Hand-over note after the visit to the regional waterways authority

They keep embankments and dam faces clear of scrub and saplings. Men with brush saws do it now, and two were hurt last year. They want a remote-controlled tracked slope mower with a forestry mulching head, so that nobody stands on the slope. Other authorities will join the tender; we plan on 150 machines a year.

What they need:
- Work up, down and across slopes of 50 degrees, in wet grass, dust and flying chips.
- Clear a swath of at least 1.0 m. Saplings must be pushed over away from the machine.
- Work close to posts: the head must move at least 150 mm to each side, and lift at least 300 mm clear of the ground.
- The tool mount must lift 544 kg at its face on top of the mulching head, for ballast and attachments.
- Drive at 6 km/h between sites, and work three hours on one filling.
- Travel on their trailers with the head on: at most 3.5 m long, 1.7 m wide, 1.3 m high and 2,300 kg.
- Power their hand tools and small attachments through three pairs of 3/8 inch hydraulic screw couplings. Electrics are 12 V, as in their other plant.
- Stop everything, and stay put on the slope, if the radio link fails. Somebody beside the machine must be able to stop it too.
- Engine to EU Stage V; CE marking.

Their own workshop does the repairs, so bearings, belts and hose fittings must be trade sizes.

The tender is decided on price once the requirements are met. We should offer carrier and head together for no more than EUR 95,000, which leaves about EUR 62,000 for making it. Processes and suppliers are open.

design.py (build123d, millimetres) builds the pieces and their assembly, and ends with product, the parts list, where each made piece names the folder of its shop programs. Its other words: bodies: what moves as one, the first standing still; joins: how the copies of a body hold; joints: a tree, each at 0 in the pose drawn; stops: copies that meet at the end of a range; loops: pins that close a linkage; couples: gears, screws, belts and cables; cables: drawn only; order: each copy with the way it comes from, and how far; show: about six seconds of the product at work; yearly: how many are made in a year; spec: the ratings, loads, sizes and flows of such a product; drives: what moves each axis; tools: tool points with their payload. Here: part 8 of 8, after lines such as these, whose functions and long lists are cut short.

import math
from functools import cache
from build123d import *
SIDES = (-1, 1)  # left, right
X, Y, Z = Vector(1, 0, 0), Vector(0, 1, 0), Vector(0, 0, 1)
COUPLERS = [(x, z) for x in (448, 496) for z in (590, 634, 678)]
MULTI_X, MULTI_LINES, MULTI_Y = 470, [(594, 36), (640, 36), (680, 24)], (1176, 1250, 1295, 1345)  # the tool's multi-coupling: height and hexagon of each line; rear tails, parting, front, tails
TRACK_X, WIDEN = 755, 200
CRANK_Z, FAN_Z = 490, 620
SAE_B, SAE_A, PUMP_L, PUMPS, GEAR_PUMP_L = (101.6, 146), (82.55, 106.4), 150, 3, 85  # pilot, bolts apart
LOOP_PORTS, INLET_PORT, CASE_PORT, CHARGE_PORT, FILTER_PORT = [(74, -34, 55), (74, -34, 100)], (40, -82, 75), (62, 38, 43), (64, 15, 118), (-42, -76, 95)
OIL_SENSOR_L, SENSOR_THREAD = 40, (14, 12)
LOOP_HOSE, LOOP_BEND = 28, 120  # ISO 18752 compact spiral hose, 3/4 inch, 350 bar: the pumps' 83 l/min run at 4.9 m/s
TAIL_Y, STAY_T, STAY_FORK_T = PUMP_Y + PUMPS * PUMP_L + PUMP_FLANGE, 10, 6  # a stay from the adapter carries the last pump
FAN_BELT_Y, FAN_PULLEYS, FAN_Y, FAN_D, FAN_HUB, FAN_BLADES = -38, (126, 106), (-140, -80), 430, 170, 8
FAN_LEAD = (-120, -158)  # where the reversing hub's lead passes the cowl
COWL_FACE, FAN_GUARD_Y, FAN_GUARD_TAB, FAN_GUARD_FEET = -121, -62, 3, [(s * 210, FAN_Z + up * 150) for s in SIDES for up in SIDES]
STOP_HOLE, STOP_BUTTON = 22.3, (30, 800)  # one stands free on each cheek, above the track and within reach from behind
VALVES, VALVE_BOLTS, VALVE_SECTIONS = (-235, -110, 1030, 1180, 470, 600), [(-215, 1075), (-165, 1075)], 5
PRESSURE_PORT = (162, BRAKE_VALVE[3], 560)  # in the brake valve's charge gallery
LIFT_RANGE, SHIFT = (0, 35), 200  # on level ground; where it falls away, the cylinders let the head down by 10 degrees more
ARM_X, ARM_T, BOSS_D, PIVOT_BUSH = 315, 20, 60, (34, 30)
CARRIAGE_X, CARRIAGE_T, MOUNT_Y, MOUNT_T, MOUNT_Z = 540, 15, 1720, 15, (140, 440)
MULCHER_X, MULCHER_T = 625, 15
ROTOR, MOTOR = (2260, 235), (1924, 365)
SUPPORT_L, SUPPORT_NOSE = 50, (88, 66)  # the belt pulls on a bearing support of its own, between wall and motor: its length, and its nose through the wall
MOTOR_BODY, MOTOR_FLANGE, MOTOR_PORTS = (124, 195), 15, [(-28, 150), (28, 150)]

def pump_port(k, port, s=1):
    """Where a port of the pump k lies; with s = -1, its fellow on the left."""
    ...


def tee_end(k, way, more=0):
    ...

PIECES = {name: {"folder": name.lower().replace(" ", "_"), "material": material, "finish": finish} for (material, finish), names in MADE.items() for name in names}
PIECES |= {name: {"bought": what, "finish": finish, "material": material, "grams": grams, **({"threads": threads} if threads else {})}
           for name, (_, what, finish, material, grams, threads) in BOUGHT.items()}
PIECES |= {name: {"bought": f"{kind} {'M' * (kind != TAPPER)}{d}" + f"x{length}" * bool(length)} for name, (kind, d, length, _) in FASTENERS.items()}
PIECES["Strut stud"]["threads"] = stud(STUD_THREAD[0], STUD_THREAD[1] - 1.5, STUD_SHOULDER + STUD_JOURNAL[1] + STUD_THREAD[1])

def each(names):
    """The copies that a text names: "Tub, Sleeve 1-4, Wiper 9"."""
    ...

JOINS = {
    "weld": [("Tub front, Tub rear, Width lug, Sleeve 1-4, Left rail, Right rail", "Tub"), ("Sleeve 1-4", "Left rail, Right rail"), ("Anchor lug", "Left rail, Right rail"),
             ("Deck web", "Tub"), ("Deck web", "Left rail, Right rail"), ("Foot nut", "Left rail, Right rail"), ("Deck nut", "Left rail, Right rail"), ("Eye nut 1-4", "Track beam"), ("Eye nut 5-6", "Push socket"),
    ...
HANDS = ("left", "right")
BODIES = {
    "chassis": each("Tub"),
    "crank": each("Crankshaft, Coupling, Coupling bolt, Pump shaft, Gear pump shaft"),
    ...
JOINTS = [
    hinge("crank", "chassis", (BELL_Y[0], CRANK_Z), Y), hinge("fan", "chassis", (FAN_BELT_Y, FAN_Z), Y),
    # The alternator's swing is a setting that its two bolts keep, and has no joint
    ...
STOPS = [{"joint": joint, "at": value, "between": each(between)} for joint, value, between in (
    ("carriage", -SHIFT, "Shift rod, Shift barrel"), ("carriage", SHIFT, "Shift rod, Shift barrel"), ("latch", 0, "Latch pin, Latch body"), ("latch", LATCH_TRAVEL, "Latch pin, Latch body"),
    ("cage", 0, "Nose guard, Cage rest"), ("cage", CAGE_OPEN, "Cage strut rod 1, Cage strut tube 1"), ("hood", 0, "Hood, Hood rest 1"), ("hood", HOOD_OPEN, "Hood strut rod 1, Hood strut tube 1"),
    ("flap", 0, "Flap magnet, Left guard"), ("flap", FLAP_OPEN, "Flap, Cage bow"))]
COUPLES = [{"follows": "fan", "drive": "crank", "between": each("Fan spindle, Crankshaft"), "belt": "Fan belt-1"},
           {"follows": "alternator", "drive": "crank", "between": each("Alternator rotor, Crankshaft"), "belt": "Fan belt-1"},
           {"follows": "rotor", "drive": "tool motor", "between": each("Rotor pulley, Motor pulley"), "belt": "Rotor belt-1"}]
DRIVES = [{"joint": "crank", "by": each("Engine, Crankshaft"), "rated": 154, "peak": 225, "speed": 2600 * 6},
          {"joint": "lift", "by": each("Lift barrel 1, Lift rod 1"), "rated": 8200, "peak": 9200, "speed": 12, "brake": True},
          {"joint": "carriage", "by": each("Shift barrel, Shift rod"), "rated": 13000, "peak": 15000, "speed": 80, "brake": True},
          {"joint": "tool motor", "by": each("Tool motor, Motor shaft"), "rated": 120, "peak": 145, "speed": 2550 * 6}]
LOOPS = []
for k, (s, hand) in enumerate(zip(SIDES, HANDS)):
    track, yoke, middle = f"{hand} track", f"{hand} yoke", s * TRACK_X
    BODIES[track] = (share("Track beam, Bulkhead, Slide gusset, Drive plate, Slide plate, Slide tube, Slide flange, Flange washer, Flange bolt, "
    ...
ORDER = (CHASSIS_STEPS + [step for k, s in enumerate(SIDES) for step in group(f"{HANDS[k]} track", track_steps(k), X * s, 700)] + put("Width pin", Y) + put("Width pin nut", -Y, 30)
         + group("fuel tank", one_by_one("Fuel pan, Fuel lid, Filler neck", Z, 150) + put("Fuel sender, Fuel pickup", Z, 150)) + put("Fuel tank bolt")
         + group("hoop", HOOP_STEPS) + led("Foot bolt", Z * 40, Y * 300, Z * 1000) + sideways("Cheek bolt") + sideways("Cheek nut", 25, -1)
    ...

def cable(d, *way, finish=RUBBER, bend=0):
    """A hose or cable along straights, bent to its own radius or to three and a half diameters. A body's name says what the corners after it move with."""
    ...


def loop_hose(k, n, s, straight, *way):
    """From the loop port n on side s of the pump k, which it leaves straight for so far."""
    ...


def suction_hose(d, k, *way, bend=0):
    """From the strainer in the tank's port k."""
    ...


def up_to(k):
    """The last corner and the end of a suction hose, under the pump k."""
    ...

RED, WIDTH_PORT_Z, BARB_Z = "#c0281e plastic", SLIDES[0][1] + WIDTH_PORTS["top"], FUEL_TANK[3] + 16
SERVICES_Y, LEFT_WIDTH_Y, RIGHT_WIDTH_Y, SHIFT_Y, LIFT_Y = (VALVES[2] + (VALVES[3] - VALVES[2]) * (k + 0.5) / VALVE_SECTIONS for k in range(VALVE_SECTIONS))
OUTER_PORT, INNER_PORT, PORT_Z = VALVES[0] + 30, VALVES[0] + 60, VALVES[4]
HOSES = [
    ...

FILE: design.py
    # the lift's section: its rear port to both base ends, its front port to both rod ends
    *[cable(12, (x, LIFT_Y + off, PORT_Z), (x, LIFT_Y + off, low + 10 * s), *[(260, LIFT_Y + off, low + 10)] * (s > 0 and port < TAIL_Y), (s * ARM_X, port, low + 10 * s), f"{hand} lift barrel", (s * ARM_X, port, z))
      for s, hand, x in zip(SIDES, HANDS, (OUTER_PORT, INNER_PORT)) for off, low, port, z in ((-7, 365, 957, 447), (7, 385, 1157, 451))],
    # the side shift's section
    *[cable(12, (x, SHIFT_Y, PORT_Z), (x, SHIFT_Y, 425 - 22 * k), (-271, SHIFT_Y + 36, 425 - 20 * k), (-271, 1320, 415 - 20 * k), "lift", *way)
      for k, (x, way) in enumerate(zip((OUTER_PORT, INNER_PORT), ([(-271, 1622, 490), (225, 1622, 457), (225, 1573, 457)], [(-285, 1562.5, 457), (-236, 1562.5, 457)])))],
    # the services' section: each of its two ports to a row of three couplers at the left
    *[cable(14, (VALVES[0], SERVICES_Y + off, 540 + 21 * n), (-290 - 28 * k, SERVICES_Y + off, 540 + 21 * n), (-290 - 28 * k, 910 + 24 * k, 540 + 21 * n), (-496 + 48 * k, 910 + 24 * k, 540 + 21 * n),
            (-496 + 48 * k, 1110, z), (-496 + 48 * k, 1185, z)) for k, off in enumerate((-8, 8)) for n, (_, z) in enumerate(COUPLERS[:3])],
    # the tool's flow and return at the right, and its motor's drain, which leaves through the tool pump's case
    *[loop_hose(2, n, 1, 46, (MULTI_X, y, z), (MULTI_X, MULTI_Y[0] - 50, line), (MULTI_X, MULTI_Y[0], line)) for n, ((line, _), (y, z)) in enumerate(zip(MULTI_LINES, ((924, 607), (935, 655))))],
    cable(12, pump_port(2, CASE_PORT), Vector(pump_port(2, CASE_PORT)) + X * 170, (374, 918, 622), (MULTI_X, 905, 690), (MULTI_X, 1090, MULTI_LINES[2][0]), (MULTI_X, MULTI_Y[0], MULTI_LINES[2][0])),
    # their loop to the motor has the slack for lift and side shift
    *[cable(d, (MULTI_X, MULTI_Y[3], z), (MULTI_X, 1480, z), (MULTI_X, 1640, z + 190), "carriage", (330, 1800 + 36 * n, z + 190), (120, 1800 + 36 * n, 615 + 22 * n), (x, y, 615 + 22 * n), (x, y, low), bend=LOOP_BEND)
      for n, ((z, _), (d, x, y, low)) in enumerate(zip(MULTI_LINES, [*[(LOOP_HOSE, long + SUPPORT_L - MULCHER_X, MOTOR[0] + off, 490) for off, long in MOTOR_PORTS], (12, SUPPORT_L - 565, MOTOR[0] + 40, 411.5)]))],
    # suction: each piston pump's charge pump draws 18 l/min through a 3/4 inch hose of its own; the gear pump
    suction_hose(28, 0, *up_to(2)), suction_hose(28, 1, (95, 1090, 305), *up_to(1)), suction_hose(28, 3, (195, 1090, 305), (130, 980, 305), (130, 850, 305), *up_to(0)),
    suction_hose(22, 2, (145, 1092, 305), (145, 1114, 476), (58, 1114, 476), bend=70),
    # the valves' return, their feed, and the accumulator
    cable(10, (-145, 1160, 545), (-100, 1160, 545), (-100, 1191, 590), (-100, 1191, 664), (-163, 1240, 664), (-163, 1295, 664), (-127, 1295, 664)),
    cable(10, (-58, 1114, 476), (-100, 1114, 476), (-100, 1114, 555), (-145, 1114, 555)), cable(10, (195, 1075, 455), (195, 1075, 402), (-75, 1135, 402), (-75, 1135, 492), (-130, 1135, 492)),
    # all three cases drain from tee to tee, and through a 1 inch hose to the cooler; coolant
    *[cable(28, tee_end(k + 1, -Y), tee_end(k, Y)) for k in range(PUMPS - 1)],
    cable(32, tee_end(0, -X), tee_end(0, -X, 112), (-272, 480, 520), (-272, 40, 490), (-265, -70, 400), (-265, COWL_FACE, 400)),
    cable(32, (60, 20, 885), (60, -175, 885)), cable(32, (125, 40, 440), (255, 40, 440), (255, COWL_FACE, 385)),
    # fuel: from corner to corner of the tank, strainer, filter, pump; rail, cooler, and back
    cable(8, (171, 972, BARB_Z), (-171, 972, BARB_Z)), cable(8, (-171, 360, BARB_Z), (171, 360, BARB_Z)),
    cable(8, (-195, 948, BARB_Z), (-195, 880, BARB_Z), (-212, 820, BARB_Z), (-212, 720, BARB_Z), (-195, 500, BARB_Z), (-195, 384, BARB_Z)),
    cable(8, (195, 384, BARB_Z), (195, 600, BARB_Z), (96, 942, BARB_Z), (96, 942, 850), (166, 900, 850), (166, 845, 850)),
    cable(8, (166, 745, 850), (166, 700, 850), (110, 720, 740), (-20, 860, 690), (-70, 860, 614), (-205, 860, 614), (-205, 895, 614)),
    cable(8, (-205, 995, 614), (-205, 1028, 614), (-280, 1028, 720), (-280, 560, 720), (-280, 420, 640), (-280, 130, 615), (-205, 130, 615)),
    cable(14, (-125, 70, 815), (-125, 10, 815), (-115, -80, 895), (-115, -140, 950), (-115, -360, 950), (-115, -350, 845), (-218, -323, 845), (-218, -323, 794)),
    cable(14, (-7, -323, 794), (-7, -323, 840), (-80, -365, 950), (-80, -150, 950), (-50, -90, 950), (-55, -20, 860), (-90, -8, 770), (-180, -5, 750), (-180, 90, 740), (-180, 90, 670)),
    cable(8, (-190, 200, 575), (-240, 260, 560), (-235, 440, 450), (-225, 560, 440), (-200, 620, 340), (-160, 700, 276), (-171, 770, 281)),
]
WIRES = [
    cable(12, (241, 1325, 728), (284, 1322, 728), (280, 1150, 660), (285, 800, 540), (285, 400, 530), (210, 400, 500), finish=RED),  # starter, straight from the plus post
    cable(12, (233, 1240, 728), (276, 1240, 728), (272, 1240, 470), (272, 1465, 450), (-165, 1450, 390), (-165, 1438, 299)),  # earth to the isolator
    cable(12, (-165, 1438, 251), (-165, 1480, 190), (-100, 1434, 190)),
    cable(10, (235, 550, 355), (235, 600, 355), (354, 600, 355), (354, 600, 293)),  # earth strap past the engine's rubber mounts
    cable(8, (205, 130, 590), (205, 215, 590), (165, 235, 500), (165, 290, 500), finish=RED),  # alternator
    cable(8, (99, 1323.5, 738), (40, 1323.5, 745), (-10, 1270, 745), (-10, 1232, 745), finish=RED),  # services
    cable(8, (18, 1170, 760), (35, 1170, 760), finish=RED),
    cable(12, (35, 1160, 805), (-80, 1160, 805), (-85, 1150, 655), (-175, 1150, 660), (-175, 900, 668), (-205, 850, 668), (-205, 775, 668), (-186, 735, 668)),  # board: supply and CAN
    cable(12, (-186, 690, 640), (-243, 740, 668), (-243, 960, 668), (-205, 1150, 660), (-205, 1150, 600)),  # board: outputs and sensors
    cable(8, (-167, 1202, 680), (-167, 1195, 650), (-120, 1172, 620), (-30, 1172, 630), (-30, 1172, 690)),  # receiver
    *[cable(6, (-145, 1045, 558 - 9 * k), (-105 - 9 * k, 1045, 558 - 9 * k), *[(-105 - 9 * k, 985, 558)] * (k > 0), (-105 - 9 * k, y, 558), (-78, y, 558)) for k, y in enumerate((990, 840, 690))],  # pump controls
    cable(6, (-145, 1070, 559), (135, 1070, 559), (135, 780, 559)),  # brake valve
    cable(10, (225, 1160, 742), (225, 1160, 665), (150, 1010, 650), (-60, 680, 640), (-150, 600, 650), (-190, 470, 600), (-190, 330, 530), (-150, 330, 530)),  # engine unit
    cable(6, (-186, 620, 635), (-240, 600, 635), (-240, 490, 635), (-205, 400, 585), (-150, 400, 585)),  # engine's run input, from the safe rail
    cable(8, (150, 1112, 828), (150, 1060, 880), (10, 790, 900), (10, 726, 900), finish=RED),  # glow relay
    cable(8, (50, 690, 900), (85, 690, 900), (85, 640, 965), (85, 480, 965), (60, 400, 920), (60, 400, 868), finish=RED),  # glow plugs
    cable(5, (-35, 690, 900), (-75, 690, 900), (-75, 640, 955), (-75, 480, 955), (-137, 442, 880), (-137, 430, 700), (-137, 430, 610)),  # both leads of the glow relay's coil, from the engine unit
    cable(5, tee_end(2, Y, OIL_SENSOR_L), (-98, 1052, 528), (-145, 1052, 528)),  # oil temperature
    cable(5, Vector(PRESSURE_PORT) + Y * OIL_SENSOR_L, (162, 850, 560), (144, 885, 559), (144, 1079, 559), (-145, 1079, 559)),  # charge pressure
    cable(6, (-267, -298, 828), (-267, -298, 880), (-177, -345, 950), (-177, -140, 950), (-150, -80, 905), (-180, 30, 810), (-180, 260, 800), (-180, 260, 590), (-150, 260, 590)),  # air sensor
    cable(6, (-336, 36, 800), (-305, 36, 800), (-305, 40, 450), (-325, 100, 420), (-325, 520, 540), (-295, 880, 560), (-295, 880, 636), (-227.2, 880, 636), (-227.2, 770, 636),
          (-186, 745, 628)),  # board: both channels out to the left stop button and back
    cable(6, (336, *STOP_BUTTON), (305, *STOP_BUTTON), (305, 15, 332), (-305, 15, 332), (-305, 24, 800), (-336, 24, 800)),  # from there to the right one and back, in series
    cable(6, (-186, 752, 645), (-220.8, 772, 636), (-220.8, 842, 636), (-224, 842, 690), (-185, 852, 715), (-185, 885, 715)),  # board: the receiver's two stop contacts
    cable(5, (-261, 640, 654), (-186, 640, 654)),  # display
    cable(5, (-180, 800, 792), (-180, 800, 760), (-180, 885, 760)),  # fan module: from the receiver, and to the fan's hub
    cable(5, (-180, 772, 792), (-180, 772, 760), (-180, 662, 760), (-180, 662, 900), (-154, 630, 958), (-150, 470, 950), (-140, 330, 890), (-150, 200, 860), (-160, 0, 830), (-140, -100, 875), (*FAN_LEAD, 875), (*FAN_LEAD, 700), (0, FAN_LEAD[1], FAN_Z), (0, FAN_Y[1] - 10, FAN_Z)),
    cable(5, (-157, 770, 270), (-130, 770, 270), (-125, 1000, 380), (-125, 1060, 530), (-145, 1060, 530)),  # fuel level
    cable(6, (100, 1112, 828), (100, 1050, 880), (100, 660, 965), (100, 60, 965), (100, -15, 1000), "hood", (125, 40, 1035), (125, 420, 1047), (125, 900, 1022), (125, 1335, 945),
          (125, 1335, 820), (125, 1365, 820)),  # lamps, round the hood's hinge
    cable(6, "hood", (125, 1365, 813), (125, 1335, 800), (-125, 1335, 820), (-125, 1365, 820)),
]

product = {
    "name": "Radio-controlled tracked slope carrier with forestry mulcher",
    "yearly": 150,
    "pieces": PIECES,
    "bodies": BODIES,
    "joins": [[copy, mates[k * len(mates) // len(copies)], kind] for kind, pairs in JOINS.items() for copies, mates in (map(each, pair) for pair in pairs) for k, copy in enumerate(copies)],
    "joints": JOINTS,
    "stops": STOPS,
    "loops": LOOPS,
    "couples": COUPLES,
    "drives": DRIVES,

    "tools": [{"on": "Mount plate-1", "at": [0, MOUNT_Y + MOUNT_T, sum(MOUNT_Z) / 2], "payload_kg": 544}],
    # Supply rails:
    #   12 V main: battery 55 Ah and alternator 80 A; isolator in the earth lead. The starter's 35 mm2 leaves the plus post ahead of every fuse, and returns through the engine's earth strap.
    #   12 V services, 100 A: the fuse on the battery, relay box, fuse box; feeds receiver, engine unit, fan module, lamps, glow relay (50 A) and control board (J1, 30 A).
    #   12 V safe, 30 A: behind the board's relays K1 and K2 in series. Each coil is fed through one contact of each stop button and one stop channel of the radio (J2);
    #     the controller can drop either to test it, and reads the rail behind each.
    #   The engine unit times the glow relay's coil (0.3 A), and works the starter through the engine's own harness.
    #   5 V, 0.3 A: U1 on the board, for controller, CAN and sensors.
    # Loads on the safe rail:
    #   J7, through the rear gland: the engine unit's run input, 3 A. Without it the injection stops, whatever the bus says.
    #   J4 and J5, on low-side switches, through the second gland and the junction on the valve bank: pump coils of 10 ohm, valve coils of 6 ohm.
    #   J4: track pumps left and right and tool pump, two coils each; brake release, second speed and idlers in, on the brake valve.
    #   J5: lift, side shift, both widths and tool services, two coils each. The six service couplings share that one section
    #   One coil of each pair and all three of the brake valve draw 23.5 A at 14.4 V.
    #   With the safe rail off, the engine stops, the pumps centre, the spring brakes close and the check valves hold the cylinders.
    # Inputs on J3: CAN to receiver, display and engine unit (speed, coolant and air temperature, oil pressure).
    #   S0 to S2, with 5 V and earth, through the junction on the valve bank: oil temperature (Oil sensor-1), charge pressure (Oil sensor-2), fuel sender.
    # Tilt, lengthwise and across: U2 on the board itself.
    "cables": HOSES + WIRES,
    "order": ORDER,
    "show": [{"move": {"crank": 720, "tool motor": 720, "lift": 22}, "seconds": 1.5},
             {"move": {"crank": 1440, "tool motor": 1440, "left track": -WIDEN, "right track": -WIDEN, "carriage": SHIFT}, "seconds": 1.5},
             {"move": {"crank": 2160, "tool motor": 2160, "left track": 0, "right track": 0, "carriage": -SHIFT, "lift": 0}, "seconds": 1.5},
             {"move": {"crank": 3600, "tool motor": 3600, "left sprocket": 360, "right sprocket": 360}, "seconds": 2.5, "steady": True}],
    "spec": {"grams": 1810000, "volts": 12},  # the carrier's 1400 kg and the mulcher's 410 kg
}
